We line and fit out road and rail tunnels, and our crews drill thousands of anchor holes overhead by hand, in dust and noise. We want a tracked drilling robot that does this work from a drilling plan.

1. It drills 10 mm anchor holes up to 200 mm deep in concrete: in roofs up to 4.5 m above the floor, and in walls up to 3 m.
2. It carries a 20 kg tool. The tool end follows ISO 9409-1-50-4-M6, so that our other tools fit.
3. In travelling trim it passes cross-passage doors 1.0 m wide. It weighs no more than 1,800 kg.
4. It travels at 2.5 km/h on the flat and climbs a 15% ramp.
5. Floors fall by up to 10%, both along and across the tunnel. It must stand level and firm on them while it drills.
6. It works an 8-hour shift on its own 48 V battery, drilling for a quarter of the time and collecting dust for about a third. It recharges overnight, within 10 hours, from a 230 V, 16 A socket.
7. Dust is caught at the hole. The machine itself lives with concrete dust and dripping water.
8. It stops when somebody walks into its working area. Nothing may drop or roll away when the power fails.
9. It takes its position from the surveyors' total station.
10. We need 20 machines a year, at a works cost of about €180,000 each.
11. The maker is a special-machine builder with a plate and machining shop. No single tool may cost more than €10,000, and two fitters assemble each machine.

**Design reasoning**

**Standing still on a narrow machine**

I start with what tips it over. A hole 4.5 m up needs a long arm, and an arm that brakes hard puts its peak shoulder torque into the hull. I allow 7 kN m for that. The machine will weigh about 1,630 kg, or 16.0 kN. Tracks as wide as the door, 1.0 m, would resist at best 16.0 × 0.5 = 8.0 kN m, and they couldn't level the machine on a falling floor. So it drives on narrow tracks and drills on four jacks, each on a beam that swings out.

A beam is 650 mm long and swings 53°, which puts a foot 774 mm from the middle. With all four out and the weight in the middle, the resistance to the side is 16.0 × 0.774 = 12.4 kN m. With the beams in, it falls to 16.0 × 0.255 = 4.1 kN m. A switch therefore watches each lock pin, a strain sensor weighs each foot, and the safety controller limits the arm's reach and speed to suit.

Each leg travels 456 mm, and its foot goes 290 mm below the tracks. A 10% fall both ways takes about 250 mm at the lowest corner. The leg is a 70 × 5 mm square tube inside an 80 × 3 mm post. A 400 W gearmotor turns a Tr24x5 screw, whose lead angle of about 4° makes it self-locking, so a power failure doesn't lower the machine. Hydraulic legs would need a pump, a tank and load-holding valves for a movement that is made once per position.

I size the outriggers for a stalled jack at 15 kN. The hinge lugs stand 132 mm apart, so each takes 15 × 650 / 132 = 74 kN. That bends the 40 mm pin of 42CrMo4 to 74,000 × 28.5 / 6,280 = 335 MPa. The beam, an 80 × 5 mm tube of S355, sees about 280 MPa beside its hinge sleeve. The foot plates can't tilt, so on a fall they bear on one rim. If it is the outer one, both stresses rise by about 15%, to 385 MPa in the pin and 325 MPa in the beam. The pin, quenched and tempered, yields at about 650 MPa, but S355 yields at 355 MPa. That leaves the beam under a tenth, so its weld to the sleeve has to be calculated before release.

The hull is a welded box, 420 mm wide, with 12 mm sides. A bulkhead ties the rear lugs together across it. At the front, a rib, doublers and a cross tube form a frame round the batteries. Laser-cut plate suits 20 machines a year and needs no tools beyond a jig.

Each track has a 48 V servo on a 50:1 hub gearbox, which together give 400 N m continuously. At the belt's 138 mm pitch radius the two tracks pull 5.8 kN, where a 15% ramp asks for 2.4 kN plus rolling drag. At 58 rpm and 864 mm a turn it drives at 3.0 km/h.

**Reaching the roof and the walls**

A telescopic mast could lift a drill to the roof. It would have to raise the drill's rear end to about 4.0 m, and for the walls it would also need a tilt and a cross slide, all with long guides in falling dust. A six-axis arm has only sealed rotary joints, so I choose that.

The shoulder is 1,290 mm up. The link is 1,290 mm long, and the forearm 1,635 mm. At the end of a 200 mm hole in a 4.5 m roof, the wrist stands 2.37 m above the shoulder. That leaves a working radius of about 1.9 m round the waist axis.

Waist and shoulder each have a 4.5 kW servo, a spur stage and a cycloidal reducer, 165:1 in all: 25 N m × 165 × 0.85 = 3.5 kN m. I estimate that the shoulder must hold 3.4 kN m with the arm stretched level, so every kilogram at the far end counts. Three motors in the wrist would add 8 kg at 2.9 m, or 230 N m. Behind the elbow they cost about 85 N m, so they sit there and drive three nested shafts through the forearm. The price is a wrist full of bevel gears that must be shimmed.

| Axis | Needed, estimated | Rated |
|---|---|---|
| Elbow | 1.1 kN m | 1.28 kN m |
| Forearm roll | 100 N m | 120 N m |
| Wrist bend | 100 N m | 140 N m |
| Tool roll | 20 N m | 50 N m |

The wrist figures are 20 kg with its centre 0.5 m out and 0.1 m off the tool's axis. The reducers' own main bearings carry the joints, with a ball bearing opposite at the wrist bend, and every arm motor has a brake.

The arm's main housings are sand castings. Patterns should stay within the tooling limit, which dies would not, and a welded housing would have to be built up round many bored seats. Foot and column are ductile iron, because weight low down does no harm. Link arm, elbow, forearm extension, wrist neck and swing housing are A356. The elbow's faceted covers are printed in PA12, since moulds would break the €10,000 limit for 20 pieces a year.

**Drilling and catching the dust**

A feed slide in the tool would use up payload, so the arm feeds the drill. A bought 850 W rotary hammer floats along its axis against two rubber buffers, inside a box of aluminium plates and folded sheet. Round the bit, a printed dust foot rides on the wall. It slides back 240 mm against an air cylinder, which gives 150 N at 1.2 bar. Once vented, the cylinder alone would let it slide all that way, so a sprung lock grips the rod when the supply falls below 3 bar, while the cylinder still has its 1.2. The lock makes the cylinder 60 mm longer and the tool 0.7 kg heavier, and fits inside the box. A brush ring and a slit rubber seal close it, and a hose, 40 mm across on the arm and 60 mm behind it, leads to a 2.2 kW cyclone extractor at the stern.

**Power, leads and people**

A shift's mean load is 0.77 kW for the extractor, 0.21 for the hammer, 0.05 for the compressor, 0.40 for the arm and 0.37 for the rest: 1.8 kW, or 14.4 kWh. Three 51.2 V packs of 100 Ah would hold 15.4 kWh, 7% in hand when new, and ageing would use that up. To last a shift to the end of their life, with a tenth in hand, they must hold 14.4 × 1.1 = 15.8 kWh. So I take three of 120 Ah, 18.4 kWh when new, which are replaced at 86%. They weigh 162 kg, lie low in the hull and slide out through the bow. Each is 340 mm long, 40 mm more than a 100 Ah pack, and the bay's rails end 14 mm short of the bulkhead. The 3 kW charger needs about six hours. Filtered fans keep the body under slight pressure, and its doors and hood close on gaskets.

The arm's harness climbs through the hollow waist in a tube of 47 mm bore. The suction hose and a conduit for mains, bus and air run outside, in clamps on the link arm, with hanging loops for the waist and shoulder. A laser scanner on each post watches for people. The safety controller then stops the drives and vents the air, while springs keep the tool changer locked and grip the dust foot's rod. A survey prism stands above the elbow.

**Putting it together**

The hull is welded first, and its arm seat is milled afterwards, so that the foot lands on a flat face. The beams are pinned on, and the jacks, built on the bench, are clamped to them. Hub gears and tracks follow, then batteries and controls. Then the arm goes up joint by joint, and the drill module, covers and hoses come last. The track motors come out through a belly hatch. The elbow's rear cover draws back with its motors still plugged in.

**Against the brief**

- Holes: met for reach and depth. The bit enters 239 mm, and the arm can finish a 200 mm hole in a roof 5.0 m up. A wall hole 3 m up leaves the wrist 1.2 m below its limit.
- 20 kg tool: to be tested. The shoulder has only 3% in hand at full level stretch, on estimated masses. If the weighed parts take it over 3.5 kN m, it needs a larger servo and reducer. The flange is to ISO 9409-1-50-4-M6.
- 1.0 m door: missed with the hoses loose. The rigid machine is about 855 mm wide over its beacons, but the hose loops can hang 670 mm left of the middle, where the door leaves 500, and must be strapped up first. For that the hood needs straps that hold both loops on its roof, and pull open if the arm sets off with them on. Their places have to be worked out along each line's real course, bends included. The middle of the roof is too far back: a full turn there, with the ways to it and on to the shoulder, would take 2.7 m of conduit, and each loop has 2 m.
- Mass: to be weighed; I estimate 1,630 kg.
- Speed: met, 3.0 km/h. Ramp: met on drive force; grip on wet concrete is to be tested.
- Level on 10% falls: met, with about 40 mm of leg to spare. Firmness, with the feet on their rims and the arm braking, is to be tested.
- 8-hour shift: to be tested, as its load is an estimate. On paper the packs have 28% in hand when new, and a tenth when they are replaced. Overnight charge: met, in about six hours.
- Dust capture and resistance to dust and water: to be tested.
- Stopping for people: to be tested. Power failure: brakes, self-locking screws, the sprung changer and the sprung rod lock are there to hold the arm, tracks, jacks, tool and dust foot. For the brakes this isn't shown yet: their torques have to be specified, and the shoulder's must hold at least 3,400 / 165 = 21 N m at its motor.
- Position: the prism is fitted; accuracy is to be tested.
- Twenty a year and two fitters: to be tested on the first machine. Tools under €10,000: not shown; the foundry must quote each pattern with its core boxes before any is ordered.
- €180,000: not costed; the parts list and the shop's hours must be priced first. Laser-cut plate, sand castings, printed covers and bought drives serve it.

The model that follows doesn't have the straps for the hose loops yet. I won't release it without them.

design.py (build123d, millimetres) builds the pieces and their assembly, and ends with product, the parts list, where each made piece names the folder of its shop programs. Its other words: bodies: what moves as one, the first standing still; joins: how the copies of a body hold; joints: a tree, each at 0 in the pose drawn; stops: copies that meet at the end of a range; couples: gears, screws, belts and cables; cables: drawn only; order: each copy with the way it comes from, and how far; show: about six seconds of the product at work; bends: pressed aside as the other moves; yearly: how many are made in a year; spec: the ratings, loads, sizes and flows of such a product; drives: what moves each axis; tools: tool points with their payload. Part 1 of 7:

FILE: design.py
"""Tracked drilling robot: a six-axis arm with a hammer-drill module, on a crawler with four swing-out jacks."""

import math
from bisect import bisect
from contextlib import contextmanager
from functools import cache
from itertools import accumulate

from build123d import *


def circle(d, count, start=0.0, centre=(0, 0)):
    """Places on a bolt circle."""
    turns = [math.radians(start + 360 * k / count) for k in range(count)]
    return [(centre[0] + d / 2 * math.cos(t), centre[1] + d / 2 * math.sin(t)) for t in turns]


def polar(radius, angle, centre=(0, 0)):
    return circle(2 * radius, 1, angle, centre)[0]


def grid(us, vs):
    return [(u, v) for u in us for v in vs]


def both(size, middle=0):
    return (middle - size, middle + size)


# ---- Standard sizes
CENTRE = [(0, 0)]
PITCH = {3: 0.5, 4: 0.7, 5: 0.8, 6: 1.0, 8: 1.25, 10: 1.5, 12: 1.75, 16: 2.0, 20: 2.5}
CLEAR = {3: 3.4, 4: 4.5, 5: 5.5, 6: 6.6, 8: 9, 10: 11, 12: 13.5, 16: 17.5, 20: 22}
TAP_DRILL = {3: 2.5, 4: 3.3, 5: 4.2, 6: 5, 8: 6.8, 10: 8.5, 12: 10.2, 16: 14, 20: 17.5}
BEARINGS = {"688": (8, 16, 5), "F688": (8, 16, 5), "6804": (20, 32, 7), "6808": (40, 52, 7), "6008": (40, 68, 15), "6204": (20, 47, 14), "6205": (25, 52, 15), "2052": (20, 52, 28)}
BEARING_FLANGE = (18, 1.1)  # of the F688
NEEDLES = {"HK0808": (8, 12, 8), "HK2010": (20, 26, 10), "HK3012": (30, 37, 12)}
CUP_FIT = {"HK0808": 0.03, "HK2010": 0.04, "HK3012": 0.04}  # off a needle cup's seat, R6
WASHERS = {4: (9, 4.3, 0.8), 12: (24, 13, 2.5)}
GREASE_PORT, FINE_PITCH = 16, 1.5
SLIP = 0.05  # off a pilot's diameter
TIGHT = 0.02  # a press fit's interference
RING_FIT, BORE_FIT = 0.01, 0.006  # off a bearing's seat, K7, and off its own bore
GEAR_FIT = 0.03  # a bevel gear's interference on its ground shaft
JOURNAL_FIT = 0.01  # on a pinion's bearing journal, k5
LEAD_IN = 1
FOAM, FOAM_GAP = 3, 2  # a foam seal, and the room that it is squeezed into
STOCK = 3  # on a casting's machined faces
DRAFT, END_DRAFT = math.tan(math.radians(1.5)), math.tan(math.radians(1.2))

# ---- Axes of the arm, and its pose
SEAT_Z = 715
SHOULDER = (175, 575)
LINK_LENGTH = 1290
FORE_LENGTH, FORE_RISE = 1635, 50
FLANGE_X = 153
NOSE_WAY = 270
POSE = {"a1": -51, "a2": -122, "a3": 91, "a4": -60, "a5": 48, "a6": 28}
RANGE = {"a1": (-185, 185), "a2": (-175, 60), "a3": (-120, 170), "a4": (-350, 350), "a5": (-125, 125), "a6": (-350, 350)}

# ---- Drives of A1 to A3: servo, spur stage and cycloidal reducer; z = 0 is the reducer's mounting face
MODULE = 2
BIG = dict(pilot=292, flange=340, thick=24, pcd=316, bolt=12, bolts=12, body=288, back=50, reach=68, output=250, spigot=130, out_pcd=200, out_bolts=12,
           bore=72, hollow=(100, 62), wheel_pilot=90, wheel_pcd=106, wheel_z=-64, width=22, teeth=(24, 92), motor_z=-155, shaft=24, key=(8, 7), hub=40 + JOURNAL_FIT, ratio=43)
SMALL = dict(pilot=232, flange=272, thick=18, pcd=252, bolt=10, bolts=12, body=228, back=28, reach=50, output=196, spigot=100, out_pcd=150, out_bolts=8,
             bore=0, hollow=(62, 30), wheel_pilot=60, wheel_pcd=80, wheel_z=-42, width=18, teeth=(20, 72), motor_z=-84, shaft=19, key=(6, 6), hub=32, ratio=47)
for stage in (BIG, SMALL):
    stage["centres"] = MODULE * sum(stage["teeth"]) / 2
    stage["case_holes"] = circle(stage["pcd"], stage["bolts"], 15)
    stage["out_holes"] = circle(stage["out_pcd"], stage["out_bolts"])
    stage["dowel"] = [polar(stage["out_pcd"] / 2, 180 / stage["out_bolts"])]
    stage["wheel_holes"] = circle(stage["wheel_pcd"], 6)
SPIGOT_HEIGHT, PILOT_DEPTH, DOWEL, PINION_WIDER, BACKLASH = 5, 14, 10, 4, 0.1
# The pinions of A1 and A2 run in two bearings of their own, so the motor's shaft carries torque only; heights are from the motor's flange
PINION_Z, PINION_WASHER, PINION_RING = 7, (47, 40.3, 2), (48, 37.5, 1.85)
CARTRIDGE_Z, CARTRIDGE_NOSE, CARTRIDGE_FIT, PINION_BEARINGS_Z = (4, 24, 66), 80, 0.08, (12, 50)
CARTRIDGE_CLOSURE = 0.03  # on the rear bearing's seat, which closes as the cartridge is pressed in
MASTERING, MARK = {"a1": 240, "a2": 90, "a3": 90}, (1.5, 1)  # each case is turned so that its mark meets its output's at A1 0, A2 -90, A3 90
MAIN_SERVO = dict(side=150, length=260, flange=16, pilot=110, pcd=165, bolt=10, shaft=24, out=58, key=(8, 7), plugs=(28, 28), aside=-62, sockets=(0.72, 0.9))
ELBOW_SERVO = dict(side=110, length=190, flange=12, pilot=80, pcd=130, bolt=8, shaft=19, out=42, key=(6, 6), plugs=(0, 0), aside=0, sockets=(0.72, 0.9))
WRIST_SERVO = dict(side=72, length=115, flange=8, pilot=60, pcd=82, bolt=5, shaft=14, out=40, key=(5, 5), plugs=(0, 0), aside=14, sockets=(0.35, 0.55))
TRACK_SERVO = dict(side=110, length=165, flange=12, pilot=80, pcd=130, bolt=8, shaft=19, out=42, key=(6, 6), plugs=(32, 24), aside=-53, sockets=(0.68, 0.9))

# ---- Foot
FOOT_SIZE, FOOT_PLATE, FOOT_TOP, FOOT_ROOF = (480, 600), 30, 130, 22
FOOT_BOLTS = grid(both(185), both(255))
FOOT_PINS, FOOT_PIN = [(0, -260), (0, 260)], 16
PIN_SLOT, DOWEL_SLOT_DEPTH = 1, 14  # the foot's rear pin and the reducers' dowels only clock, in slots that are so much longer than wide
FOOT_SPOT = 44

# ---- Column
DRUM_R, DRUM_Z = 205, FOOT_TOP + BIG["reach"]
A1_PAD_Z = DRUM_Z - BIG["motor_z"]
A1_MOTOR_WAY, A2_MOTOR_WAY, A3_MOTOR_WAY = 180, 143, 210
A1_MOTOR = polar(BIG["centres"], A1_MOTOR_WAY)
A2_OUT_Y = -110
A2_FACE_Y = A2_OUT_Y + BIG["reach"]
A2_PAD_Y = A2_FACE_Y - BIG["motor_z"]
A2_MOTOR = polar(BIG["centres"], A2_MOTOR_WAY, SHOULDER)
BOSS_R = 172
TOWER = [(318, 34, 192, -72, 132, 3, 0), (350, 36, 204, -62, 122, 3, 0), (390, 38, 250, -38, 92, 3.5, 0), (440, 38, 292, -35, 68, 4, 0), (500, 28, 316, -35, 56, 4.5, 0), (560, 24, 326, -35, 46, 4.5, 0)]
CABLE_TUBE = (55, 47)
RESOLVER_BOX, RESOLVER_AT = (90, 70, 110), (-80, 128)
RESOLVER_SOCKETS = {"a1": (-14, 98), "a2": (14, 98), "a3": (-14, 72), "a4": (14, 72), "a5": (-14, 46), "a6": (14, 46), "bus": (14, 20)}
RESOLVER_SCREWS = grid(both(37, RESOLVER_AT[0]), [RESOLVER_AT[1]])
A1_PORTS = [(75, 268), (123, 268), (300, 294)]  # way and height: fill, drain, and relief on the far side
A2_PORTS, A2_PLUG_Y = [polar(130, way, SHOULDER) for way in (260, 80)], 71  # drain; fill and relief

# ---- Link arm: rows of x, z from and to, -y from and to
LINK_PARTING, LINK_WALL = 195, 20
LINK_ROWS = [(x, z0, z1, y0, y1, 5, LINK_PARTING) for x, z0, z1, y0, y1 in (
    (-150, -150, 150, 118, 238), (30, -151, 149, 118, 238), (200, -150, 112, 119, 238), (400, -146, 88, 122, 237), (720, -110, 92, 130, 237),
    (1040, -78, 104, 146, 244), (1160, -86, 110, 169, 251), (1270, -112, 112, 170, 252), (1402, -112, 112, 170, 252))]
LINK_ENDS = dict(start=(150, "z"), end=(112, "z"))
A3_OUT_Y = -165
LINK_HUBS = [dict(x=0, gear=BIG, face=A2_OUT_Y, floor=-134, rim=-243, mouth=230), dict(x=LINK_LENGTH, gear=SMALL, face=A3_OUT_Y, floor=-187, rim=-257, mouth=180)]
HUB_RIM, HUB_SEAT, CAP_SHEET, RAIL_SHEET = 15, 26, 2, 6
HOSE_PADS, HOSE_PAD_Y, HOSE_PAD_SCREWS = [(260, -10), (800, -10)], -246, grid(both(28), [0])
HOSE_WAYS = {"harness": (20, 18), "conduit": (44, 60), "suction": (40, 112)}  # across, and height in the clamps
RAIL_PAD, RAIL_PAD_SCREWS = (1095, 10), [(1070, 10), (1120, 10)]
RAIL_SECTION, RAIL_LENGTH, RAIL_START, RAIL_TILT = (80, 40), 760, (500, -208), 3.4
RAIL_HOLES = (670, 730)

# ---- Elbow housing and its covers: rows of x, y from and to, z from and to, then the corners' chamfers (near top, far top, far bottom, near bottom)
BEAM_END, BEAM_HALF = 630, 82
ELBOW_REAR, ELBOW_RIM, ELBOW_WALL = -150, 85, 10
BEAM_ROW = (-BEAM_HALF, BEAM_HALF, FORE_RISE - BEAM_HALF, FORE_RISE + BEAM_HALF, (28, 28), (28, 28), (28, 28), (28, 28))
ELBOW_ROWS = [
    (-308, -50, 48, 2, 158, (12, 30), (12, 30), (12, 12), (10, 10)),
    (-272, -86, 96, -72, 174, (18, 14), (12, 12), (46, 40), (12, 12)),
    (-232, -89, 152, -106, 178, (62, 50), (13, 13), (46, 40), (14, 14)),
    (-156, -92, 170, -126, 181, (78, 62), (14, 14), (42, 32), (14, 12)),
    (-20, -98, 170, -132, 172, (78, 62), (20, 20), (42, 32), (14, 12)),
    (150, -94, 132, -104, 144, (42, 36), (26, 26), (36, 30), (16, 16)),
    (240, -BEAM_HALF, BEAM_HALF, -38, 133, (28, 28), (28, 28), (28, 28), (28, 28)),
    (BEAM_END + 8, *BEAM_ROW)]
A3_FACE_Y = A3_OUT_Y + SMALL["reach"]
A3_PAD_Y = A3_FACE_Y - SMALL["motor_z"]
A3_MOTOR = polar(SMALL["centres"], A3_MOTOR_WAY)
SIDE_COVER_END, COVER_WALL = 148, 3
COVER_FLANGE, WELL_FOOT = 7, 10  # each cover presses a flange on to foam, and stands on the feet of its screw wells
SIDE_SCREWS = [(-110, 166), (-50, 162), (60, 147), (60, -107), (-10, -117), (134, 30)]
SIDE_FACE_Y, LEAD_BAR, LEAD_BAR_SCREWS = ELBOW_ROWS[3][2], 3, grid([-32], (-54, 10, 74))
A3_PORTS, A3_WALL_Y = [(20, -58), (58, 5)], (-33, -45)  # drain; fill and relief
REAR_SCREWS, HARNESS_PORT = [(-76, 40), (62, 20), (-20, -95), (62, -95)], (-200, -10)
GLAND_THREAD, GLAND_SEAT_Y, GLAND_SPOUT = 32, (-92, -82), (-34, 22)
WRIST_BELT_CENTRES, BELT_WAYS = 85, {"a4": 63.5, "a5": 116.5}
WRIST_MOTORS = {**{axis: polar(WRIST_BELT_CENTRES, way, (0, FORE_RISE)) for axis, way in BELT_WAYS.items()}, "a6": (0, FORE_RISE)}
SPACER_LENGTH = 35
BELT_X = {"a4": -106, "a5": -128}
PULLEY_D, PULLEY_WIDTH = 50, 18  # HTD 5M, 32 teeth
BLOCK_X, BLOCK_WIDTH, BLOCK_SEAT_Y, BLOCK_SCREWS = -60, 16, -25, both(30, FORE_RISE)
DRESS_PADS, DRESS_PAD_Z, DRESS_PILLAR = [(-70, 0), (130, 0)], 186, 40
DRESS_CLAMPS, DRESS_BEND_X, DRESS_SHEET, PRISM_LEAN, PRISM_STALK = (-30, 265), 345, 6, 45, 120
COUPLING_SCREWS, COUPLING_SHEET = [(178, 20), (178, -35)], 5
COUPLINGS = [(205, -98), (198, -140), (245, -160), (208, -192), (245, -235), (158, -200), (162, -245), (105, -228)]

# ---- Forearm and wrist
EXTENSION_END, EXTENSION_FLANGE, EXTENSION_PILOT, EXTENSION_SPIGOT = 1250, 18, 116, 6
EXTENSION_SKIN = [(74, 656), (73, 760), (69, 1020), (61, 1225), (59, EXTENSION_END)]
EXTENSION_BOLTS = circle(168, 4, 45)
HOUSING_SPIGOT, HOUSING_BORE, HOUSING_FLANGE, HOUSING_TURN = (84, 6), 75, 14, 45
HOUSING_PCD, HOUSING_POCKET = 100, (42, 22, 42.5)  # a bolt's pocket: length, width, and its floor from the axis
HOUSING_BOLTS, HOUSING_PIN = circle(HOUSING_PCD, 4, HOUSING_TURN), circle(HOUSING_PCD, 1, 90)
BAND_X, BAND_LOCK_WAY = 1025, -47
A4_FACE_X, A5_FACE_Y, A6_FACE_X = -165, 34, 114
A4_GEAR = dict(pilot=88, back=13, flange=122, thick=20, pcd=106, bolt=5, body=96, top=25, output=80, reach=30, out_pcd=68, ratio=100)
A5_GEAR = dict(pilot=80, back=10, flange=107, thick=10, pcd=96, bolt=5, body=84, top=28, output=72, reach=32, out_pcd=56, ratio=59, cam=30, shaft=10, tail=20, shoulder=10)
A6_GEAR = dict(pilot=64, back=14, flange=84, thick=10, pcd=74, bolt=4, body=65, top=20, output=56, reach=23, out_pcd=44, ratio=75, cam=26, shaft=8, tail=28, shoulder=18)
for stage, fixed, moving in ((A4_GEAR, 6, 12), (A5_GEAR, 8, 12), (A6_GEAR, 8, 8)):
    stage["case_holes"], stage["out_holes"] = circle(stage["pcd"], fixed, 180 / fixed), circle(stage["out_pcd"], moving, 180 / moving)
A6_SPIGOT, A6_PIN = 20, circle(A6_GEAR["out_pcd"], 1, 180)
MITRE = dict(module=1, teeth=20, mate=20, width=4.2, front=8, back=11.6, hub=17)  # heights are from the apex
BEVEL_PINION = dict(module=1.25, teeth=20, mate=40, width=8, front=18.7, back=26, hub=41)
BEVEL_WHEEL = dict(module=1.25, teeth=40, mate=20, width=8, front=14, back=17, hub=23)
SHIM, STUB_SPACER, SNAP_RING = 1, 4, (21.7, 19.2, 1.2)
NECK_REAR, NECK_PILOT, NECK_SPIGOT, HEAD_R = A4_FACE_X + A4_GEAR["reach"], 44, 3, 55
NECK_BEARING_X, PINION_REAR_X = SHIM - BEVEL_PINION["hub"], NECK_REAR + NECK_SPIGOT + SHIM  # the shoulder of the A5 pinion's bearings, and their rear face
NOSE_BEARING_X, NOSE_PLUG, NOSE_PLUG_X = 33, 20, (44, 54)
WRIST_PORT, WRIST_PLUG, NECK_PORT, SWING_PORT = 10, 8, ((0, 0), HEAD_R - 1), ((84, 0), 38)  # M10x1, above and below each gear room: place, and height of the plug's top
SEAL_RING = (12, 8, 3)
NECK_ROWS = [(-142, -42, 42, -42, 42, 2, 0), (-116, -42, 42, -42, 42, 2, 0), (-95, -37, 37, -38, 38, 2.4, 0), (-72, -30, 30, -35, 35, 2.8, 0), (-50, -26, 26, -33, 33, 3, 0), (-20, -25, 25, -31, 31, 3, 0)]
HEAD_BACK_Y, JOURNAL, JOURNAL_Y, HEAD_ROOM = -40, 40, -52, (58, -MITRE["hub"] - STUB_SPACER - BEARING_FLANGE[1])
CHEEK_R, CHEEK_Y, SWING_HALF, BRIDGE_Y, BELT_CASE_Y = 56, 47, 84, -42, -56
BRIDGE = [(58, 22), (75, 40), (96, 46)]
CROSS_X, CROSS_BORE, CROSS_BEARING_Y, NEAR_BEARING_Y = 78, 26, 19, BELT_CASE_Y + 2
A5_GAUGE = [(0, -42)]  # a 4 mm pin drops through the belt case into the neck at A5 0
CHEEK_SCREWS, CHEEK_PINS = [(70, -20), (70, 20), (97, -33), (97, 33)], [(82, -30), (82, 30)]
BELT_COVER_SCREWS = [(-43, 0), (42, -41), (42, 41), (104, 0)]
WRIST_CAP, WRIST_CAP_SCREWS = 70, [(0, -11), (0, 11)]
SMALL_PULLEY_D, SMALL_PULLEY_WIDTH = 28, 14  # HTD 3M, 30 teeth
SMALL_PULLEY_Y = JOURNAL_Y - BEARING_FLANGE[1] - STUB_SPACER - SMALL_PULLEY_WIDTH
BELTS = {"Motor": dict(pulley=PULLEY_D, centres=WRIST_BELT_CENTRES, width=15, thick=3, roller=30, wrap=22, throw=4, screw=8),  # a roller on an eccentric hub bends each belt in by wrap
         "Wrist": dict(pulley=SMALL_PULLEY_D, centres=CROSS_X, width=9, thick=2, roller=20, wrap=17, throw=2.5, screw=5)}
for belt in BELTS.values():
    belt["aside"] = (belt["pulley"] / 2 + belt["thick"] + belt["roller"] / 2 - polar(belt["centres"] / 2, belt["wrap"])[1]) / math.cos(math.radians(belt["wrap"]))
ROLLER_PLACES = {axis: polar(BELTS["Motor"]["aside"], way + math.copysign(90, way - 90), polar(WRIST_BELT_CENTRES / 2, way, (0, FORE_RISE))) for axis, way in BELT_WAYS.items()}
ROLLER_PLACES["a6"] = (CROSS_X / 2, -BELTS["Wrist"]["aside"])
ROLLER_SCREWS = {**{axis: polar(BELTS["Motor"]["throw"], way, ROLLER_PLACES[axis]) for axis, way in BELT_WAYS.items()}, "a6": polar(BELTS["Wrist"]["throw"], 0, ROLLER_PLACES["a6"])}
# The three long shafts are located at the wrist, beside their gears; at the elbow they slide in needle bearings as the forearm warms
# They are of shaft steel that is sold with a skin of 60 HRC, on which the needles run
SHAFTS = {"a4": (30, 3, -96, FORE_LENGTH + A4_FACE_X - 4), "a5": (20, 3.5, -120, FORE_LENGTH + PINION_REAR_X - 3),  # across, wall, from, to
          "a6": (8, 0, -143, FORE_LENGTH + NOSE_BEARING_X + BEARINGS["688"][2])}
A4_SET_Z, FLAT, TAPER = -22, (8, 0.5), (0.2, 0.2)  # length and depth
SET_SCREWS_X = {"a4": (-84, FORE_LENGTH + A4_FACE_X + A4_SET_Z), "a5": (-114,), "a6": (-136.5,)}
STEADIES_X, STEADY_PLAY, PINION_SEAT = {"a5": (445, 1005), "a6": (230, 590, 950, 1310)}, 0.3, (14, 20)  # the steadies keep the shafts from whirling
MID_DISC = 16
MID_DISC_X = BEAM_END - EXTENSION_SPIGOT - MID_DISC - 0.5
TOOL_HOLES, TOOL_PIN, TOOL_PILOT, FLANGE_WELL = circle(50, 4, 45), [(0, 25)], 31.5, 6  # ISO 9409-1-50-4-M6

# ---- Drill module, along the tool axis from the wrist centre
CHANGER_X, TOOL_PLATE_X, SENSOR_X, ADAPTER_X, ADAPTER_FACE_X = FLANGE_X, 190, 215, 252, 262
FEED_THROUGH_X, FEED_THROUGH_Z, CONDUIT_Z, TOOL_SOCKETS = (162, 201, 209), (-114, -52), -85, grid(both(52), (-102, -64))
LOCK_PORTS_X, SENSOR_SOCKET = (171, 182), (233, -65)
SENSOR_REAR, SENSOR_FRONT = circle(96, 4, 45), circle(60, 4, 45)
BOX_POSTS = grid(both(70), both(68))
VALVE_BLOCKS = [(0, 122), (0, -116)]
BOX_X, BOX_HALF, BOX_HEIGHT, BOX_SHEET, TRAY_SHEET = (300, 710), 100, 250, 1.5, 3
BACK_PLATE, FRONT_PLATE, TIE_BAR = 10, 12, 12
TRAY_PLAY = 0.5  # a side, between these plates and the bent tray
BOX_SCREW_X, BOX_SCREW_Z, TIE_BARS = (326, 447, 568, 689), -84, grid(both(80), [104])
VENT_X, VENT_Z, VENT_PITCH, VENT_COUNT = 545, 8, 10, 9
ROD_Z, ROD_D, FEED = 66, 16, 240
BUSH_SCREWS, CYLINDER_SCREWS = circle(38, 4, 45, (0, ROD_Z)), grid(both(19), both(19, -ROD_Z))
DAMPERS, DAMPER, HAMMER_FLOAT = grid(both(22), [0]), (30, 40), 6  # the hammer slides along its axis only, against two buffers
HAMMER_GUIDES, GUIDE_PIN, GUIDE_BUSH, NECK_BUSH = grid([0], both(27)), (12, 55), 14, 60
GUIDE_PLAY = 0.11  # a POM-lined bush on an f9 shoulder
HAMMER_NECK, CHUCK_END, BIT_D = 55, 795, 10
DUST_FOOT_X, DUST_FOOT_THICK, BRUSH, BLOW_AT = 996, 26, (90, 26), (-26, -44)
SHROUD, AIR_JET, BIT_SEAL = (76, 46, 12), (1.5, 26), 1.5  # outside, bore, length behind the foot; across, start from the axis

# ---- Hull
HULL_HALF, HULL_PLATE, PLATE, FLOOR_SHEET, FLOOR_Z = 210, 12, 10, 6, 165
SEAT_PLATE, SEAT_SKIM, SEAT_SIZE, SEAT_HOLE, SEAT_ISLAND = 23, 2, (500, 620), 180, 340
SEAT_DRAINS = circle(270, 6)
DECK_Z, DECK_SHEET, BODY_Y = 590, 5, (340, 1200)
BOW = [(-250, 640), (-390, 460), (-390, 270), (-330, 210)]
BOW_CHEEK, BOW_SHEET, BOW_BAR = 20, 3, (40, 10)
RIBS_Y = (-220, 295)
BATTERY, BATTERIES_Y, BATTERY_Z, BATTERY_PLAY = (352, 340, 240), (-80, 260, 600), 262, 2  # they slide out through the bow
BMS_SOCKETS, BMS_LEAD = grid(both(15), [-135]), 6  # out and in
BATTERY_RAIL, BATTERY_GUIDE, BATTERY_STOP, FELT = (50, 12), (50, 20, 2), 40, (20, 3)
GUIDES_Y, GUIDE_LENGTH = (-135, 260, 600), 200
DOUBLER, CROSS_TUBE_Z, DRAIN = (120, 20), 568, 12  # the frames behind the outriggers' lugs
BELLY, BELLY_SHEET, BELLY_LAP = (360, 186), 4, (16, 22)  # the track motors go in from below
BOW_NOTCH, BOW_HOLE = (-338, (228, 248)), (6, 14)
HATCH = (384, 400, 1070)

# ---- Tracks: rubber belts 180 x 72 x 42
TRACK_X, BELT_WIDTH, BELT_PITCH, BELT_LINKS, SPROCKET_TEETH = 315, 180, 72, 42, 12
WHEEL_Z, IDLER_Y, WHEEL_R, BELT_THICK, TREAD = 230, -110, 128, 24, 18
WHEEL_BASE = BELT_PITCH * (BELT_LINKS - SPROCKET_TEETH) / 2
SPROCKET_Y, SPROCKET_THICK, SPROCKET_HOLES = IDLER_Y + WHEEL_BASE, 20, circle(150, 8, 22.5)
ROLLER_D, ROLLERS_Y = 100, (100, 320, 540, 760)
ROLLER_Z = WHEEL_Z - WHEEL_R + ROLLER_D / 2
FRAME_GAP, FRAME_TOP, MOUNTS_Y, MOUNT_Z = 110, 290, (210, 650), 245
MOUNT_BOLTS = grid(both(40), both(30))
HUB_BOLTS = [polar(98, a) for a in (-25, 20, 65, 115, 160, 205)]
HUB_SPIGOT, HUB_RATIO = 104, 50
BELLY_SCREWS = grid((-165, -55, 55, 165), both((BELLY[1] + BELLY_LAP[1]) / 2, SPROCKET_Y))
IDLER_SLOT, DRIVER_HOLE = (52, 14), 20
YOKE_Y, TENSION_Y, YOKE_X = 35, 80, 38

# ---- Outriggers: x runs along the beam from its hinge
HINGE_X, HINGES_Y, BEAM_REACH, SWING = 255, (30, 830), 650, 53
# At the jack's 15 kN peak each lug takes 74 kN: 335 MPa of bending in the pin, and 80 MPa on the bushes
LUG, LUGS_Z, HINGE_PIN, BUSH_FLANGE, END_FLOAT = 15, (440, 572), 40, 3.5, 1
PIN_HEAD, PIN_SCREWS = (74, 6), grid(both(30), [0])
BEAM, BEAM_WALL, BEAM_Z = 80, 5, 526
LOCK_R, LOCK_WAY, EAR_WIDTH, EAR_THICK, LOCK_LIFT = 95, 55, 36, 12, 25
SWITCH_SCREWS_R, SWITCH_THICK = (58, 74), 12
LOCK_PROUD, SWITCH_GAP = 7, END_FLOAT + 0.5  # the lock pin stands out under the lug, and the switch's face lies below it: four sensing distances from the lug
GAUGE_X, GAUGE, GAUGE_SCREWS = 190, (76, 26, 12), grid(both(28), [0])  # under each beam; its strain tells the load on the foot
CLAMP_Z, CLAMP_HALF, CLAMP_SHEET, END_PLATE = (420, 588), 80, 5, 12
LEDGE = (60, 30)
CLAMP_BOLTS = grid(both(66), (440, 504, 568))
POST, POST_WALL, POST_Z, POST_TOP, STRAP_Z = 80, 3, (302, 1400), 1460, 803
LEG, LEG_WALL, LEG_Z, SHOE, SHOE_TOP = 70, 5, (24, 680), 78, 67
PAD_D, SOLE, PAD = 200, 4, 16  # 12 of S355: 15 kN on its rim gives 220 MPa at the weld
# Post and leg are precision tube to EN 10305-5. What goes over them has this play a side; what goes into the post is cut to the batch's bore, and clears its weld bead
TUBE_PLAY, SOCKET_PLAY, SEAM = 0.5, 0.2, (30, 1.5)
BEARING_COVER, STOP_WASHER = 4, (30, 13, 6)
LEG_STROKE, SCREW_D, SCREW_LEAD = 228, 24, 5  # Tr24x5
THRUST_Z, THRUST_HEIGHT, NUT_SCREWS, JACK_SCREWS = 1010, 70, circle(47, 4, 45), grid(both(28), both(28))
THRUST_SCREWS = grid(both(22), [1058])
SCANNER_X, SCANNER_Z, SCANNER_SCREWS = 102, 414, grid([0], both(22))

# ---- Nose, body and vacuum
BODY_HALF, BODY_TOP, BODY_CHAMFER, HOOD_SHEET, WALL_SHEET = 405, 1085, (53, 95), 2, 3
HOOD_SCREWS = grid((400, 645, 895, 1140), [622])
WALL_RIM, RIM_BEND, RIM_FOOT = (25, 4), 4, DECK_Z + 50  # a bent strip round each end wall, to which the hood is screwed on foam
RIMS_Y = (BODY_Y[0] + WALL_RIM[0] / 2, BODY_Y[1] - WALL_RIM[0] / 2)
RIM_SCREWS_X, RIM_SCREWS_Z = (-300, -100, 100, 300), (780, 950)
DOOR_Y, DOOR_Z = (470, 1070), (690, 930)
DOOR_SCREWS = grid((DOOR_Y[0] - 14, DOOR_Y[1] + 14), (DOOR_Z[0] + 20, DOOR_Z[1] - 20))
GASKET, GASKET_GAP = 2, 1.6
FILTER, FILTER_SCREWS = (590, 234, 22), grid(both(284, sum(DOOR_Y) / 2), [sum(DOOR_Z) / 2])
BEACON_Y, SADDLE_AT, SADDLE_HEIGHT, SADDLE_SCREWS = 760, (-280, 700), 48, grid(both(50), [0])
NOSE_Y, NOSE_Z, NOSE_CHAMFER, NOSE_BROW, NOSE_SHEET = (-500, 337), (640, 955), 50, (-400, 822), 2
NOSE_SCREWS, NOSE_FLOOR = grid(both(326), (-430, -130, 250)), 6
COLUMN_GAP, LID_SCREWS = 214, grid(both(240), (150, 310))
LIGHT, LIGHT_UP = (530, 44, 34), 42
CHEVRONS_Y, CHEVRON_Z = (-240, -130, -20), 792
CAMERA_AT, RESET_X = (150, -440), -345
VACUUM_AT, CARRIER_X, CARRIER, CARRIER_END, GUSSET = (185, 1740), (-40, 120), (40, 60, 4), 1880, 240
VACUUM_BOLTS = circle(330, 4, 45, VACUUM_AT)
TRAY_Z = DECK_Z + DECK_SHEET
TRAY_SCREWS, TRAY_THICK = grid(both(358), (385, 760, 1140)), 6
UNITS = {  # length, width, height, the leads that it has sockets for, places on the tray
    "Arm controller": (370, 300, 270, (26, 14, 6, 6, 5), [(-152, 560)]), "Inverter": (370, 260, 300, (18, 18, 14), [(-152, 870)]),
    "Charger": (220, 100, 180, (13, 9), [(-232, 1075)]), "Compressor": (220, 150, 210, (8, 8), [(220, 450)]),
    "Track drive": (200, 56, 150, (22, 20, 7, 6, 6, 5), [(220, 560), (220, 622)]), "Jack drive": (90, 56, 110, (8, 7, 7, 6, 6, 5), grid((150, 285), (684, 746))),
    "Computer": (200, 70, 160, (6,) * 7 + (5, 5, BMS_LEAD), [(220, 815)]), "Safety controller": (230, 70, 115, (6,) * 7 + (5,) * 26, [(220, 891)]),
    "Converter": (90, 60, 125, (8, 6, 6, 5), [(150, 962)]), "Load relays": (90, 60, 110, (9,) * 4 + (6, 5), [(285, 962)]),
    "Contactor box": (160, 150, 100, (20, 20) + (18,) * 6 + (13,) + (8,) * 6 + (5,), [(130, 1079)]),
    "Breaker box": (110, 130, 130, (14, 14) + (9,) * 4 + (4, 4), [(-35, 1080)])}
SOCKET_HEIGHT, SOCKET_WALL, PLUG_ROOM = 12, 4, 7
UNIT_FOOT = 3
BOARD, BOARD_AT, BOARD_HOLES, STANDOFF = (110, 80), (295, 1075), grid(both(50), both(35)), 8
BOARD_PLUGS = {"supply": (-30, -31), "bus": (-4, -31), "beacons": (-8, 31), "light": (12, 31), "fan": (32, 31)}
PANEL_HOLE = 22.5
HOSE_PORT, POWER_PORT, NOSE_PORT = (-270, 460), (110, 760), (360, 700)
REAR_FITTINGS = {"Stop button": grid(both(345), [940]), "Charging socket": [(-170, 820)], "Cable gland": [POWER_PORT], "Radio receiver": [(320, 820)]}
PENDANT_AT, LOUVRE_FLANGE = (215, 795), 4
ISOLATOR_AT, ISOLATOR, ISOLATOR_KNOB, ISOLATOR_SCREWS, ISOLATOR_STUDS = (-300, 828), (82, 50), 46, grid(both(29), both(29)), grid([0], both(22))
STUD_LENGTH, LUG_PALM, PALM_HALF, CABLE_BARREL = 22, 5, 15, (22, 58)
EXHAUST_AT, EXHAUST, EXHAUST_SCREWS = (200, 900), (110, 70, 60), grid(both(40), [0])
FANS_AT, FAN_SCREWS = [(-140, 960), (200, 960)], grid(both(52.5), both(52.5))
EARTH_STUD, WALL_STUD_AT, HOOD_STUD_AT = (5, 12), (-40, 820), (1130, 820)
BOX_STUD_AT = (345, -75)
GROMMETS = {"Hull grommet": (44, HULL_PLATE, 34), "Wall grommet": (40, WALL_SHEET, 30), "Hood grommet": (56, HOOD_SHEET, 44), "Box grommet": (20, BACK_PLATE, 15), "Front grommet": (12, FRONT_PLATE, 7)}  # hole, panel, bore


# ---------------------------------------------------------------- Features
ADD, CUT, KEEP = Mode.ADD, Mode.SUBTRACT, Mode.INTERSECT
UP = (Align.CENTER, Align.CENTER, Align.MIN)
WAYS = {"X": Vector(1, 0, 0), "Y": Vector(0, 1, 0), "Z": Vector(0, 0, 1)}


def point(axis, h, u=0.0, v=0.0):
    """The point h along an axis; u and v are the other two coordinates, in x, y, z order."""
    return Vector({"X": (h, u, v), "Y": (u, h, v), "Z": (u, v, h)}[axis])


def on(axis, h):
    """The sketch plane across an axis; its x and y are u and v."""
    return Plane(point(axis, h), point(axis, 0, 1, 0), WAYS[axis] * (-1 if axis == "Y" else 1))


def stand(axis, h, spot=(0, 0), way=1):
    """A place whose z points along (or against) an axis."""
    return Plane(point(axis, h, *spot), point(axis, 0, 1, 0), WAYS[axis] * math.copysign(1, way)).location


def outline(points, radius=0.0):
    """A face through corners (u, v) or (u, v, radius)."""
    corners, ends = [Vector(p[0], p[1]) for p in points], []
    for k, (p, here) in enumerate(zip(points, corners)):
        a, b = (corners[k - 1] - here).normalized(), (corners[(k + 1) % len(points)] - here).normalized()
        r, half = p[2] if len(p) > 2 else radius, math.radians(a.get_angle(b)) / 2
        ends.append((here + a * (r / math.tan(half)), here + (a + b).normalized() * (r / math.sin(half) - r), here + b * (r / math.tan(half))) if r else (here,))
    edges = []
    for here, after in zip(ends, ends[1:] + ends[:1]):
        if len(here) > 1:
            edges.append(Edge.make_three_point_arc(*here))
        if (after[0] - here[-1]).length > 1e-6:
            edges.append(Edge.make_line(here[-1], after[0]))
    return Face(Wire(edges))


def oblong(us, vs, radius=0.0):
    return outline([(us[0], vs[0]), (us[1], vs[0]), (us[1], vs[1]), (us[0], vs[1])], radius)


def prism(axis, face, start, end, mode=ADD):
    """Extrudes a face along an axis."""
    extrude(on(axis, start) * face, amount=abs(end - start), dir=WAYS[axis] * math.copysign(1, end - start), mode=mode)


def block(xs, ys, zs, radius=0.0, mode=ADD):
    prism("Z", oblong(xs, ys, radius), *zs, mode)


def boss(axis, d, start, end, spots=CENTRE, mode=ADD):
    with Locations(*[stand(axis, start, spot, end - start) for spot in spots]):
        Cylinder(d / 2, abs(end - start), align=UP, mode=mode)


def hole(axis, d, start, end, spots=CENTRE):
    boss(axis, d, start, end, spots, CUT)


def tap(axis, size, start, end, spots=CENTRE):
    """A blind thread, and the drill's run of three pitches beyond it."""
    hole(axis, size, start, end, spots)
    hole(axis, TAP_DRILL[size], end, end + math.copysign(3 * PITCH[size], end - start), spots)


def turned(axis, profile, spot=(0, 0), mode=ADD):
    """Revolves corners (radius, h) or (radius, h, fillet) about an axis."""
    origin, across = point(axis, 0, *spot), point(axis, 0, 1, 0)
    revolve(Plane(origin, across, across.cross(WAYS[axis])) * outline(profile), Axis(origin, WAYS[axis]), mode=mode)


def seat(axis, d, start, end, spot=(0, 0), lead=LEAD_IN):
    """A bore with a lead-in at its mouth."""
    turned(axis, [(0, start), (d / 2 + lead, start), (d / 2, start + math.copysign(lead, end - start)), (d / 2, end), (0, end)], spot, CUT)


def skim(axis, level, way):
    """Faces off all that stands beyond a level."""
    prism(axis, oblong(both(2000), both(2000)), level, level + 100 * way, CUT)


def pad(axis, d, root, top, spot=(0, 0), mode=ADD):
    """A cast boss along the pull, d across at its top."""
    turned(axis, [(0, root), (d / 2 + DRAFT * abs(top - root), root), (d / 2, top), (0, top)], spot, mode)


def stack(axis, layers, mode=ADD, ruled=True):
    """Lofts through (h, face) layers."""
    add(Solid.make_loft([(on(axis, h) * face).outer_wire() for h, face in layers], ruled), mode=mode)


def draft_end(axis, level, way, reach):
    """Trims a casting's end that lies along the pull (y) to a shallow ridge, which is stock over the level."""
    h = [level + way * 1.5, level + way * (1.5 + END_DRAFT * reach), level + way * 200]
    corners = [(h[0], -reach), (h[1], 0), (h[0], reach), (h[2], reach), (h[2], -reach)]
    if axis == "X":
        prism("Z", outline(corners), -500, 500, CUT)
    else:
        prism("X", outline([(y, z) for z, y in corners]), -500, 500, CUT)


def bent(path, sheet, radius):
    """The section of a bent sheet: one face runs through the path, and the metal lies to its left."""
    points = [Vector(*p) for p in path]
    ways = [(b - a).normalized() for a, b in zip(points, points[1:])]
    lefts = [Vector(-w.Y, w.X) for w in ways]
    near, far = [path[0]], [tuple(points[0] + lefts[0] * sheet)[:2]]
    for k in range(1, len(ways)):
        inward = ways[k - 1].cross(ways[k]).Z > 0
        mitre = points[k] + (lefts[k - 1] + lefts[k]) * (sheet / (1 + lefts[k - 1].dot(lefts[k])))
        near.append((*path[k], radius + sheet * inward))
        far.append((mitre.X, mitre.Y, radius + sheet * (not inward)))
    return outline(near + [path[-1], tuple(points[-1] + lefts[-1] * sheet)[:2]] + far[::-1])


def square_tube(axis, width, height, wall, radius, start, end, centre=(0, 0)):
    prism(axis, oblong(both(width / 2, centre[0]), both(height / 2, centre[1]), radius), start, end)
    prism(axis, oblong(both(width / 2 - wall, centre[0]), both(height / 2 - wall, centre[1]), radius - wall), start, end, CUT)


def stadium(r, centres):
    """A face round two equal circles, the first at the origin."""
    return oblong((-r, centres + r), both(r), r)


def keyway_top(shaft, high):
    return shaft / 2 + high / 2 - 0.2


def involute(teeth):
    """A spur gear's section, 20 degrees, with a tooth on +x."""
    pitch, angle = MODULE * teeth / 2, math.radians(20)
    base, tip, root = pitch * math.cos(angle), pitch + MODULE, pitch - 1.25 * MODULE
    roll = lambda r: math.tan(t := math.acos(min(base / r, 1))) - t
    half = lambda r: math.degrees((math.pi * MODULE / 2 - BACKLASH) / (2 * pitch) + roll(pitch) - roll(r))
    foot = max(base, root)
    radii, edges = [foot + (tip - foot) * k / 4 for k in range(5)], []
    for k in range(teeth):
        middle, step = 360 * k / teeth, 360 / teeth
        edges += [Edge.make_spline([Vector(*polar(r, middle + side * half(r))) for r in radii]) for side in (-1, 1)]
        edges.append(Edge.make_three_point_arc(*(polar(tip, middle + side * half(tip)) for side in (-1, 0, 1))))
        edges.append(Edge.make_three_point_arc(*(polar(root, middle + a) for a in (half(foot), step / 2, step - half(foot)))))
        if foot > root:
            edges += [Edge.make_line(polar(root, middle + side * half(foot)), polar(foot, middle + side * half(foot))) for side in (-1, 1)]
    return Face(Wire.combine(edges)[0])


# ---------------------------------------------------------------- Sculpted bodies
def contour(x, y0, y1, z0, z1, n, mid, slope):
    """The outline across X at x: y0 to y1 wide at height mid, z0 to z1 high. n: 2 an ellipse, 6 nearly square. Both halves lean in from mid by slope, the draft."""
    y, half, edges = (y0 + y1) / 2, (y1 - y0) / 2, []
    for high in (z1 - mid, z0 - mid):
        lean = min(slope * abs(high), 0.6 * half)
        turns = [k * math.pi / 400 for k in range(401)]
        rise = [abs(math.sin(t)) ** (2 / n) if 0 < k < 400 else 0 for k, t in enumerate(turns)]
        fine = [(y + (half - lean * r) * math.copysign(abs(math.cos(t)) ** (2 / n), math.cos(t)), mid + high * r) for t, r in zip(turns, rise)]
        run = [0, *accumulate(math.dist(a, b) for a, b in zip(fine, fine[1:]))]
        spots = [(bisect(run, s := run[-1] * k / 12) - 1, s) for k in range(1, 12)]
        between = [[a + (b - a) * (s - run[i]) / (run[i + 1] - run[i]) for a, b in zip(fine[i], fine[i + 1])] for i, s in spots]
        ways = [Vector(0, -lean, way * high).normalized() * (run[-1] / 12) for way in (1, -1)]
        edges.append(Edge.make_spline([Vector(x, *p) for p in (fine[0], *between, fine[-1])], ways, parameters=list(range(13)), scale=False))
    return Wire(edges)


def barrel(row, depth):
    """Rows that close an end as a barrel about z."""
    x, y0, y1, z0, z1, n, mid = row
    y, out = (y0 + y1) / 2, []
    for f in (0.12, 0.2, 0.3, 0.4, 0.5, 0.6, 0.7, 0.8, 0.87, 0.93, 0.97, 0.99, 1):
        fz = 1 - (1 - f) ** 4 * 1.3
        out.append((x + depth * (1 - math.sqrt(1 - f * f)), y + (y0 - y) * f, y + (y1 - y) * f, mid + (z0 - mid) * fz, mid + (z1 - mid) * fz, n, mid))
    return out


def even(rows):
    """Rows at even steps, on curves that pass through the given ones and never overshoot them."""
    steps = [math.hypot(b[0] - a[0], max(abs(v - u) for u, v in zip(a[1:5], b[1:5]))) for a, b in zip(rows, rows[1:])]
    rates = [[(v - u) / h for u, v in zip(a, b)] for a, b, h in zip(rows, rows[1:], steps)]
    slopes = [rates[0], *([2 * p * q / (p + q) if p * q > 0 else 0 for p, q in zip(a, b)] for a, b in zip(rates, rates[1:])), rates[-1]]
    out, count = [], min(max(round(sum(steps) / 25), 12), 60)
    for i in range(count):
        s, k = i * sum(steps) / (count - 1), 0
        while k < len(steps) - 1 and s > steps[k]:
            s, k = s - steps[k], k + 1
        t, h = s / steps[k], steps[k]
        out.append([(1 + 2 * t) * (1 - t) ** 2 * a + t * (1 - t) ** 2 * h * p + t * t * (3 - 2 * t) * b + t * t * (t - 1) * h * q for a, b, p, q in zip(rows[k], rows[k + 1], slopes[k], slopes[k + 1])])
    return out


def body(rows, at, wall=0.0, start=None, end=None):
    """A smooth solid through rows (x, y0, y1, z0, z1, n, mid) on the plane at; with a wall, the room inside it."""
    if wall:
        near = lambda k: (rows[max(k - 1, 0)], rows[min(k + 1, len(rows) - 1)])
        slope = lambda k, i: (near(k)[1][i] - near(k)[0][i]) / (near(k)[1][0] - near(k)[0][0])
        rows = [(r[0], *(r[i] + wall * math.hypot(1, slope(k, i)) * (1 if i % 2 else -1) for i in range(1, 5)), *r[5:]) for k, r in enumerate(rows)]
    for way, how in ((1, start), (-1, end)):
        if how:
            first, *rest = rows[::way]
            rows = (barrel((first[0] + way * wall, *first[1:]), way * (how[0] - wall)) + rest)[::way]
    rows = even(rows)
    pairs = [(rows[max(k - 1, 0)], rows[min(k + 1, len(rows) - 1)]) for k in range(len(rows))]
    steep = [min(math.hypot(1, max(abs(b[1] - a[1]), abs(b[2] - a[2])) / (b[0] - a[0])), 4) for a, b in pairs]
    return Solid.make_loft([at * contour(*r, DRAFT * s) for r, s in zip(rows, steep)])


def facets(y0, y1, z0, z1, near_top, far_top, far_bottom, near_bottom, wall=0.0):
    """An eight-sided section whose top and bottom fall away from the parting at y = 0; with a wall, the room inside it."""
    y0, y1, z0, z1, r = y0 + wall, y1 - wall, z0 + wall, z1 - wall, max(12 - wall, 4)
    (a, b), (c, d), (e, f), (g, h) = ((max(u - 0.55 * wall, 5), max(v - 0.55 * wall, 5)) for u, v in (near_top, far_top, far_bottom, near_bottom))
    return outline([(y1, z1 - DRAFT * y1 - b), (y1 - a, z1 - DRAFT * (y1 - a)), (0, z1, 0), (y0 + c, z1 + DRAFT * (y0 + c)), (y0, z1 + DRAFT * y0 - d),
                    (y0, z0 - DRAFT * y0 + f), (y0 + e, z0 - DRAFT * (y0 + e)), (0, z0, 0), (y1 - g, z0 + DRAFT * (y1 - g)), (y1, z0 + DRAFT * y1 + h)], r)


UPRIGHT = Plane((0, 0, 0), (0, 0, 1), (0, 1, 0))
SIDEWAYS = Plane((0, 0, 0), (1, 0, 0), (0, -1, 0))


def motor_holes(servo, centre=(0, 0)):
    return circle(servo["pcd"], 4, 45, centre)


def around(spots, centre):
    return [(u + centre[0], v + centre[1]) for u, v in spots]


# ---------------------------------------------------------------- Arm castings
@cache
def foot_mould():
    """The foot's outer body and its core; it is parted at its sole."""
    with BuildPart() as skin:
        (w, l), top = FOOT_SIZE, FOOT_TOP + STOCK
        stack("Z", [(-STOCK, oblong(both(w / 2), both(l / 2), 46)), (FOOT_PLATE + 2, oblong(both(w / 2 - 1.5), both(l / 2 - 1.5), 44.5))])
        turned("Z", [(0, 20), (232, 20), (228, FOOT_PLATE + 2), (218, 42, 20), (146, top - 12, 20), (126, top), (0, top)])
    with BuildPart() as core:
        under, bore = FOOT_TOP - FOOT_ROOF - STOCK, BIG["spigot"] / 2 - 4
        turned("Z", [(0, -45), (196, -45), (200, -STOCK), (198, 36, 20), (134, under, 12), (bore, under), (bore, top), (bore - 3, top + 30), (0, top + 30)])
    return skin.part, [core.part]


def casting(mould):
    """Starts a piece from its raw casting."""
    skin, cores = mould
    add(skin)
    for core in cores:
        add(core, mode=CUT)


def pin_slot(d, at, centre=(0, 0)):
    """A slot for a clocking pin; it points at the centre, from which the pin's place is measured."""
    return Pos(*centre) * Rot(0, 0, math.degrees(math.atan2(at[1], at[0]))) * oblong(both((d + PIN_SLOT) / 2, math.hypot(*at)), both(d / 2), d / 2)


@cache
def make_foot():
    with BuildPart() as foot:
        casting(foot_mould())
        skim("Z", 0, -1)
        skim("Z", FOOT_TOP, 1)
        under = FOOT_TOP - FOOT_ROOF
        hole("Z", BIG["out_pcd"] + 24, under, under - 10)
        seat("Z", BIG["spigot"], FOOT_TOP, under)
        hole("Z", CLEAR[12], FOOT_TOP, under, BIG["out_holes"])
        prism("Z", pin_slot(DOWEL, *BIG["dowel"]), FOOT_TOP, FOOT_TOP - DOWEL_SLOT_DEPTH, CUT)
        hole("Z", FOOT_SPOT, FOOT_PLATE, FOOT_PLATE + 10, FOOT_BOLTS)
        hole("Z", CLEAR[20], 0, FOOT_PLATE, FOOT_BOLTS)
        hole("Z", FOOT_PIN, 0, FOOT_PLATE + 5, FOOT_PINS[:1])
        prism("Z", pin_slot(FOOT_PIN, FOOT_PINS[1]), 0, FOOT_PLATE + 5, CUT)
    return foot.part


@cache
def column_mould():
    """The column's outer body and its two cores; it is parted at y = 0."""
    raw, a2 = A1_PAD_Z + 2, A2_FACE_Y - STOCK
    with BuildPart() as skin:
        turned("Z", [(0, DRUM_Z - 10), (DRUM_R, DRUM_Z - 10), (DRUM_R, 332, 22), (0, 348)])
        stack("Y", [(y, oblong((x0, x1), (310 + DRAFT * abs(y), raw + DRAFT * (165 - abs(y))), 1.5)) for y, x0, x1 in ((-84, -180, -36), (-72, -188, -35.5), (0, -194, -33), (72, -188, -35.5), (162, -122, -38))])
        add(body(TOWER, UPRIGHT))
        turned("Y", [(0, a2), (BOSS_R - 1.5, a2), (BOSS_R, 0), (BOSS_R - 2, 58, 14), (96, 86, 60), (0, 88)], SHOULDER)
        plate = lambda half: oblong(both(half, A2_MOTOR[0]), both(half, A2_MOTOR[1]), half - 60)
        stack("Y", [(-24, plate(80)), (0, plate(81)), (A2_PAD_Y + STOCK, plate(77.5))])
        draft_end("Z", DRUM_Z, -1, DRUM_R + 5)
    mouth, tunnel = BIG["pilot"] / 2 - 4, MAIN_SERVO["pilot"] - 10
    with BuildPart() as drum:
        turned("Z", [(0, DRUM_Z - 60), (mouth - 5, DRUM_Z - 60), (mouth, DRUM_Z - 12), (mouth, DRUM_Z + 36, 8), (DRUM_R - 16, DRUM_Z + 48, 10), (DRUM_R - 16, 316, 14), (0, 328)])
        turned("Z", [(0, 300), (tunnel / 2, 300), (tunnel / 2, raw + 8), (tunnel / 2 - 4, raw + 45), (0, raw + 48)], A1_MOTOR)
    with BuildPart() as chamber:
        turned("Y", [(0, a2 - 40), (mouth - 3, a2 - 40), (mouth, a2), (mouth, -6, 6), (BOSS_R - 18, 4, 8), (BOSS_R - 18, 46, 10), (92, 70, 40), (0, 72)], SHOULDER)
        stack("Z", [(346, oblong((62, 172), (-30, 80), 34)), (392, oblong((58, 218), (-8, 60), 26)), (450, oblong((70, 250), (6, 42), 16))])
        turned("Y", [(0, 14), (26, 14), (32, 36), (tunnel / 2, 56), (tunnel / 2, A2_PAD_Y + STOCK), (tunnel / 2 - 3, A2_PAD_Y + 45), (0, A2_PAD_Y + 45)], A2_MOTOR)
    return skin.part, [drum.part, chamber.part]


A1_PLUGS = [Rot(0, 0, way) * stand("X", DRUM_R - 1, (0, z)) for way, z in A1_PORTS]


@cache
def make_column():
    with BuildPart() as column:
        casting(column_mould())
        skim("Z", DRUM_Z, -1)
        seat("Z", BIG["pilot"], DRUM_Z, DRUM_Z + 46)
        tap("Z", BIG["bolt"], DRUM_Z, DRUM_Z + 24, BIG["case_holes"])
        prism("Z", oblong((-215, -26), (-100, 180), 10), A1_PAD_Z, A1_PAD_Z + 12, CUT)
        seat("Z", MAIN_SERVO["pilot"], A1_PAD_Z, A1_PAD_Z - CARTRIDGE_Z[1], A1_MOTOR)
        tap("Z", MAIN_SERVO["bolt"], A1_PAD_Z, A1_PAD_Z - 18, motor_holes(MAIN_SERVO, A1_MOTOR))
        tap("Z", 6, A1_PAD_Z, A1_PAD_Z - 12, RESOLVER_SCREWS)
        hole("Z", CABLE_TUBE[0], 320, A1_PAD_Z)
        hole("Y", 2 * BOSS_R + 8, A2_FACE_Y, A2_FACE_Y - 30, [SHOULDER])
        seat("Y", BIG["pilot"], A2_FACE_Y, A2_FACE_Y + 44, SHOULDER)
        tap("Y", BIG["bolt"], A2_FACE_Y, A2_FACE_Y + 24, around(BIG["case_holes"], SHOULDER))
        prism("Y", oblong(both(90, A2_MOTOR[0]), both(90, A2_MOTOR[1])), A2_PAD_Y, A2_PAD_Y + 10, CUT)
        seat("Y", MAIN_SERVO["pilot"], A2_PAD_Y, A2_PAD_Y - CARTRIDGE_Z[1], A2_MOTOR)
        tap("Y", MAIN_SERVO["bolt"], A2_PAD_Y, A2_PAD_Y - 18, motor_holes(MAIN_SERVO, A2_MOTOR))
        with Locations(*A1_PLUGS):
            Cylinder(GREASE_PORT / 2, 44, mode=CUT)
        hole("Y", GREASE_PORT, A2_PLUG_Y + 15, A2_PLUG_Y - 28, A2_PORTS)
    return column.part


LINK_PADS = [(RAIL_PAD, LINK_HUBS[1]["rim"]), *[(at, HOSE_PAD_Y) for at in HOSE_PADS]]

def hub_screws(hub):
    return circle(hub["mouth"] + HUB_RIM, 4, 45, (hub["x"], 0))


@cache
def link_mould():
    """The link arm's outer body and its core, which is held through both hubs."""
    with BuildPart() as skin:
        add(body(LINK_ROWS, SIDEWAYS, **LINK_ENDS))
        for hub in LINK_HUBS:
            pad("Y", hub["gear"]["output"], -LINK_PARTING + 6, hub["face"] + STOCK, (hub["x"], 0))
            pad("Y", hub["mouth"] + 2 * HUB_RIM, -LINK_PARTING - 6, hub["rim"] - STOCK, (hub["x"], 0))
        for at, level in LINK_PADS:
            plate = lambda grow: oblong(both(42 + grow, at[0]), both(18 + grow, at[1]), 14 + grow)
            stack("Y", [(-234, plate(4)), (level - STOCK, plate(0))])
    with BuildPart() as core:
        add(body(LINK_ROWS, SIDEWAYS, LINK_WALL, **LINK_ENDS))
        for hub in LINK_HUBS:
            at, floor, mouth, bore = (hub["x"], 0), hub["floor"] - STOCK, hub["mouth"] / 2, hub["gear"]["spigot"] / 2 - STOCK
            hole("Y", hub["mouth"] + 8, floor, hub["face"] + 10, [at])
            hole("Y", hub["mouth"] + 2 * HUB_RIM - 2, hub["rim"] + 20, hub["rim"] - 10, [at])
            turned("Y", [(0, hub["face"] + 38), (bore - 3, hub["face"] + 38), (bore, hub["face"] + STOCK), (bore, floor - 10), (mouth, floor - 22), (mouth, hub["rim"] - STOCK), (mouth - 3, hub["rim"] - 42), (0, hub["rim"] - 42)], at)
    return skin.part, [core.part]


@cache
def make_link_arm():
    with BuildPart() as link:
        casting(link_mould())
        for hub in LINK_HUBS:
            gear, at = hub["gear"], (hub["x"], 0)
            hole("Y", gear["output"] + 10, hub["face"], hub["face"] + 10, [at])
            hole("Y", hub["mouth"] + 2 * HUB_RIM + 10, hub["rim"], hub["rim"] - 10, [at])
            hole("Y", gear["out_pcd"] + HUB_SEAT, hub["floor"], hub["floor"] - 14, [at])
            seat("Y", gear["spigot"], hub["face"], hub["floor"], at)
            hole("Y", CLEAR[12], hub["face"], hub["floor"], around(gear["out_holes"], at))
            prism("Y", pin_slot(DOWEL, *gear["dowel"], at), hub["face"], hub["face"] - DOWEL_SLOT_DEPTH, CUT)
            tap("Y", 5, hub["rim"], hub["rim"] + 10, hub_screws(hub))
        for at, level in LINK_PADS:
            prism("Y", oblong(both(50, at[0]), both(25, at[1])), level, level - 10, CUT)
            tap("Y", 8, level, level + 13, RAIL_PAD_SCREWS if at == RAIL_PAD else around(HOSE_PAD_SCREWS, at))
    return link.part


def elbow_skin(wall=0.0):
    """The outer body that the elbow housing and its two covers share; with a wall, the room inside it."""
    rows = [(ELBOW_ROWS[0][0] + wall, *ELBOW_ROWS[0][1:]), *ELBOW_ROWS[1:]]
    return Solid.make_loft([(on("X", x) * facets(*row, wall=wall)).outer_wire() for x, *row in rows], True)


def elbow_row(x):
    """The row of the elbow's outer body at any x."""
    (a, *near), (b, *far) = next(pair for pair in zip(ELBOW_ROWS, ELBOW_ROWS[1:]) if pair[1][0] >= x)
    between = lambda u, v: tuple(map(between, u, v)) if isinstance(u, tuple) else u + (v - u) * (x - a) / (b - a)
    return tuple(map(between, near, far))


ELBOW_WINDOW = [(ELBOW_REAR + ELBOW_WALL, -107, 6), (5, -107), (120, -84), (120, 122), (-20, 150), (ELBOW_REAR + ELBOW_WALL, 155, 6)]
A3_POCKET = (both(58, A3_MOTOR[0]), both(58, A3_MOTOR[1]))
BLOCK_PAD, BLOCK_SEAT = (both(12, BLOCK_X), both(40, FORE_RISE)), (both(15, BLOCK_X), both(45, FORE_RISE))


@cache
def elbow_mould():
    """The elbow housing's outer body and its two cores; it is parted at y = 0."""
    face, hub = A3_FACE_Y - STOCK, SMALL["flange"] / 2 + 1
    with BuildPart() as skin:
        add(elbow_skin())
        prism("Y", oblong(both(800), both(800)), ELBOW_RIM + STOCK, 300, CUT)
        turned("Y", [(0, face), (hub, face), (hub + 3, 0), (hub - 24, 36), (0, 36)])
        for spot in DRESS_PADS:
            turned("Z", [(0, 120), (27, 120), (22, DRESS_PAD_Z + 2), (0, DRESS_PAD_Z + 4)], spot)
        draft_end("X", ELBOW_REAR, -1, 150)
        draft_end("X", BEAM_END, 1, 100)
    with BuildPart() as room:
        add(elbow_skin(ELBOW_WALL))
        block((ELBOW_REAR + ELBOW_WALL, BEAM_END - 34), (-200, ELBOW_RIM - 16), both(300), mode=KEEP)
        turned("Y", [(0, face), (hub - 1, face), (hub - 1, -72, 8), (94, -72, 6), (92, A3_WALL_Y[0], 10), (0, A3_WALL_Y[0])], mode=CUT)
        prism("Y", oblong((-160, A3_POCKET[0][1] - 2), (-140, A3_POCKET[1][1] - 2), 8), -110, A3_PAD_Y + STOCK, CUT)
        prism("Y", oblong(*BLOCK_PAD, 6), -110, BLOCK_SEAT_Y + STOCK, CUT)
        hole("Z", 36, 148, 200, DRESS_PADS[:1])
        stack("Y", [(50, outline(ELBOW_WINDOW, 20)), (ELBOW_RIM + STOCK, outline(ELBOW_WINDOW, 20)), (ELBOW_RIM + 40, outline([(0.97 * u, 0.97 * v, *r) for u, v, *r in ELBOW_WINDOW], 20))])
        bore = EXTENSION_PILOT / 2 - 4
        turned("X", [(0, BEAM_END - 40), (bore, BEAM_END - 40), (bore, BEAM_END + 60), (0, BEAM_END + 66)], (0, FORE_RISE))
    with BuildPart() as chamber:
        mouth = SMALL["pilot"] / 2 - 4
        turned("Y", [(0, face - 40), (mouth - 3, face - 40), (mouth, face), (mouth, -84, 4), (80, -84, 4), (80, A3_WALL_Y[1], 4), (0, A3_WALL_Y[1])])
        boss("Y", 56, -86, A3_PAD_Y + STOCK, [A3_MOTOR])
    return skin.part, [room.part, chamber.part]


@cache
def make_elbow_housing():
    with BuildPart() as elbow:
        casting(elbow_mould())
        skim("X", ELBOW_REAR, -1)
        skim("X", BEAM_END, 1)
        skim("Y", ELBOW_RIM, 1)
        skim("Y", A3_FACE_Y, -1)
        skim("Z", DRESS_PAD_Z, 1)
        seat("Y", SMALL["pilot"], A3_FACE_Y, A3_FACE_Y + PILOT_DEPTH + 2)
        tap("Y", SMALL["bolt"], A3_FACE_Y, A3_FACE_Y + 20, SMALL["case_holes"])
        prism("Y", oblong(*A3_POCKET, 10), A3_PAD_Y, A3_PAD_Y + 10, CUT)
        hole("Y", ELBOW_SERVO["pilot"], A3_PAD_Y, A3_PAD_Y - 7, [A3_MOTOR])
        tap("Y", ELBOW_SERVO["bolt"], A3_PAD_Y, A3_PAD_Y - 15, motor_holes(ELBOW_SERVO, A3_MOTOR))
        prism("Y", oblong(*BLOCK_SEAT, 10), BLOCK_SEAT_Y, BLOCK_SEAT_Y + 10, CUT)
        tap("Y", 6, BLOCK_SEAT_Y, BLOCK_SEAT_Y - 12, grid([BLOCK_X], BLOCK_SCREWS))
        tap("Y", 5, ELBOW_RIM, ELBOW_RIM - 10, SIDE_SCREWS + COUPLING_SCREWS)
        for spot in WRIST_MOTORS.values():
            seat("X", WRIST_SERVO["pilot"], ELBOW_REAR, ELBOW_REAR + ELBOW_WALL, spot, 0.5)
            hole("X", WRIST_SERVO["bolt"], ELBOW_REAR, ELBOW_REAR + ELBOW_WALL, motor_holes(WRIST_SERVO, spot))
        hole("X", 5, ELBOW_REAR, ELBOW_REAR + ELBOW_WALL, REAR_SCREWS)
        hole("X", CLEAR[8], ELBOW_REAR, ELBOW_REAR + ELBOW_WALL, [ROLLER_SCREWS[axis] for axis in BELT_X])
        hole("Y", GREASE_PORT, *A3_WALL_Y, A3_PORTS)
        seat("X", EXTENSION_PILOT, BEAM_END, MID_DISC_X, (0, FORE_RISE))
        tap("X", 10, BEAM_END, BEAM_END - 22, around(EXTENSION_BOLTS, (0, FORE_RISE)))
        tap("Z", 10, DRESS_PAD_Z, DRESS_PAD_Z - 22, DRESS_PADS)
    return elbow.part
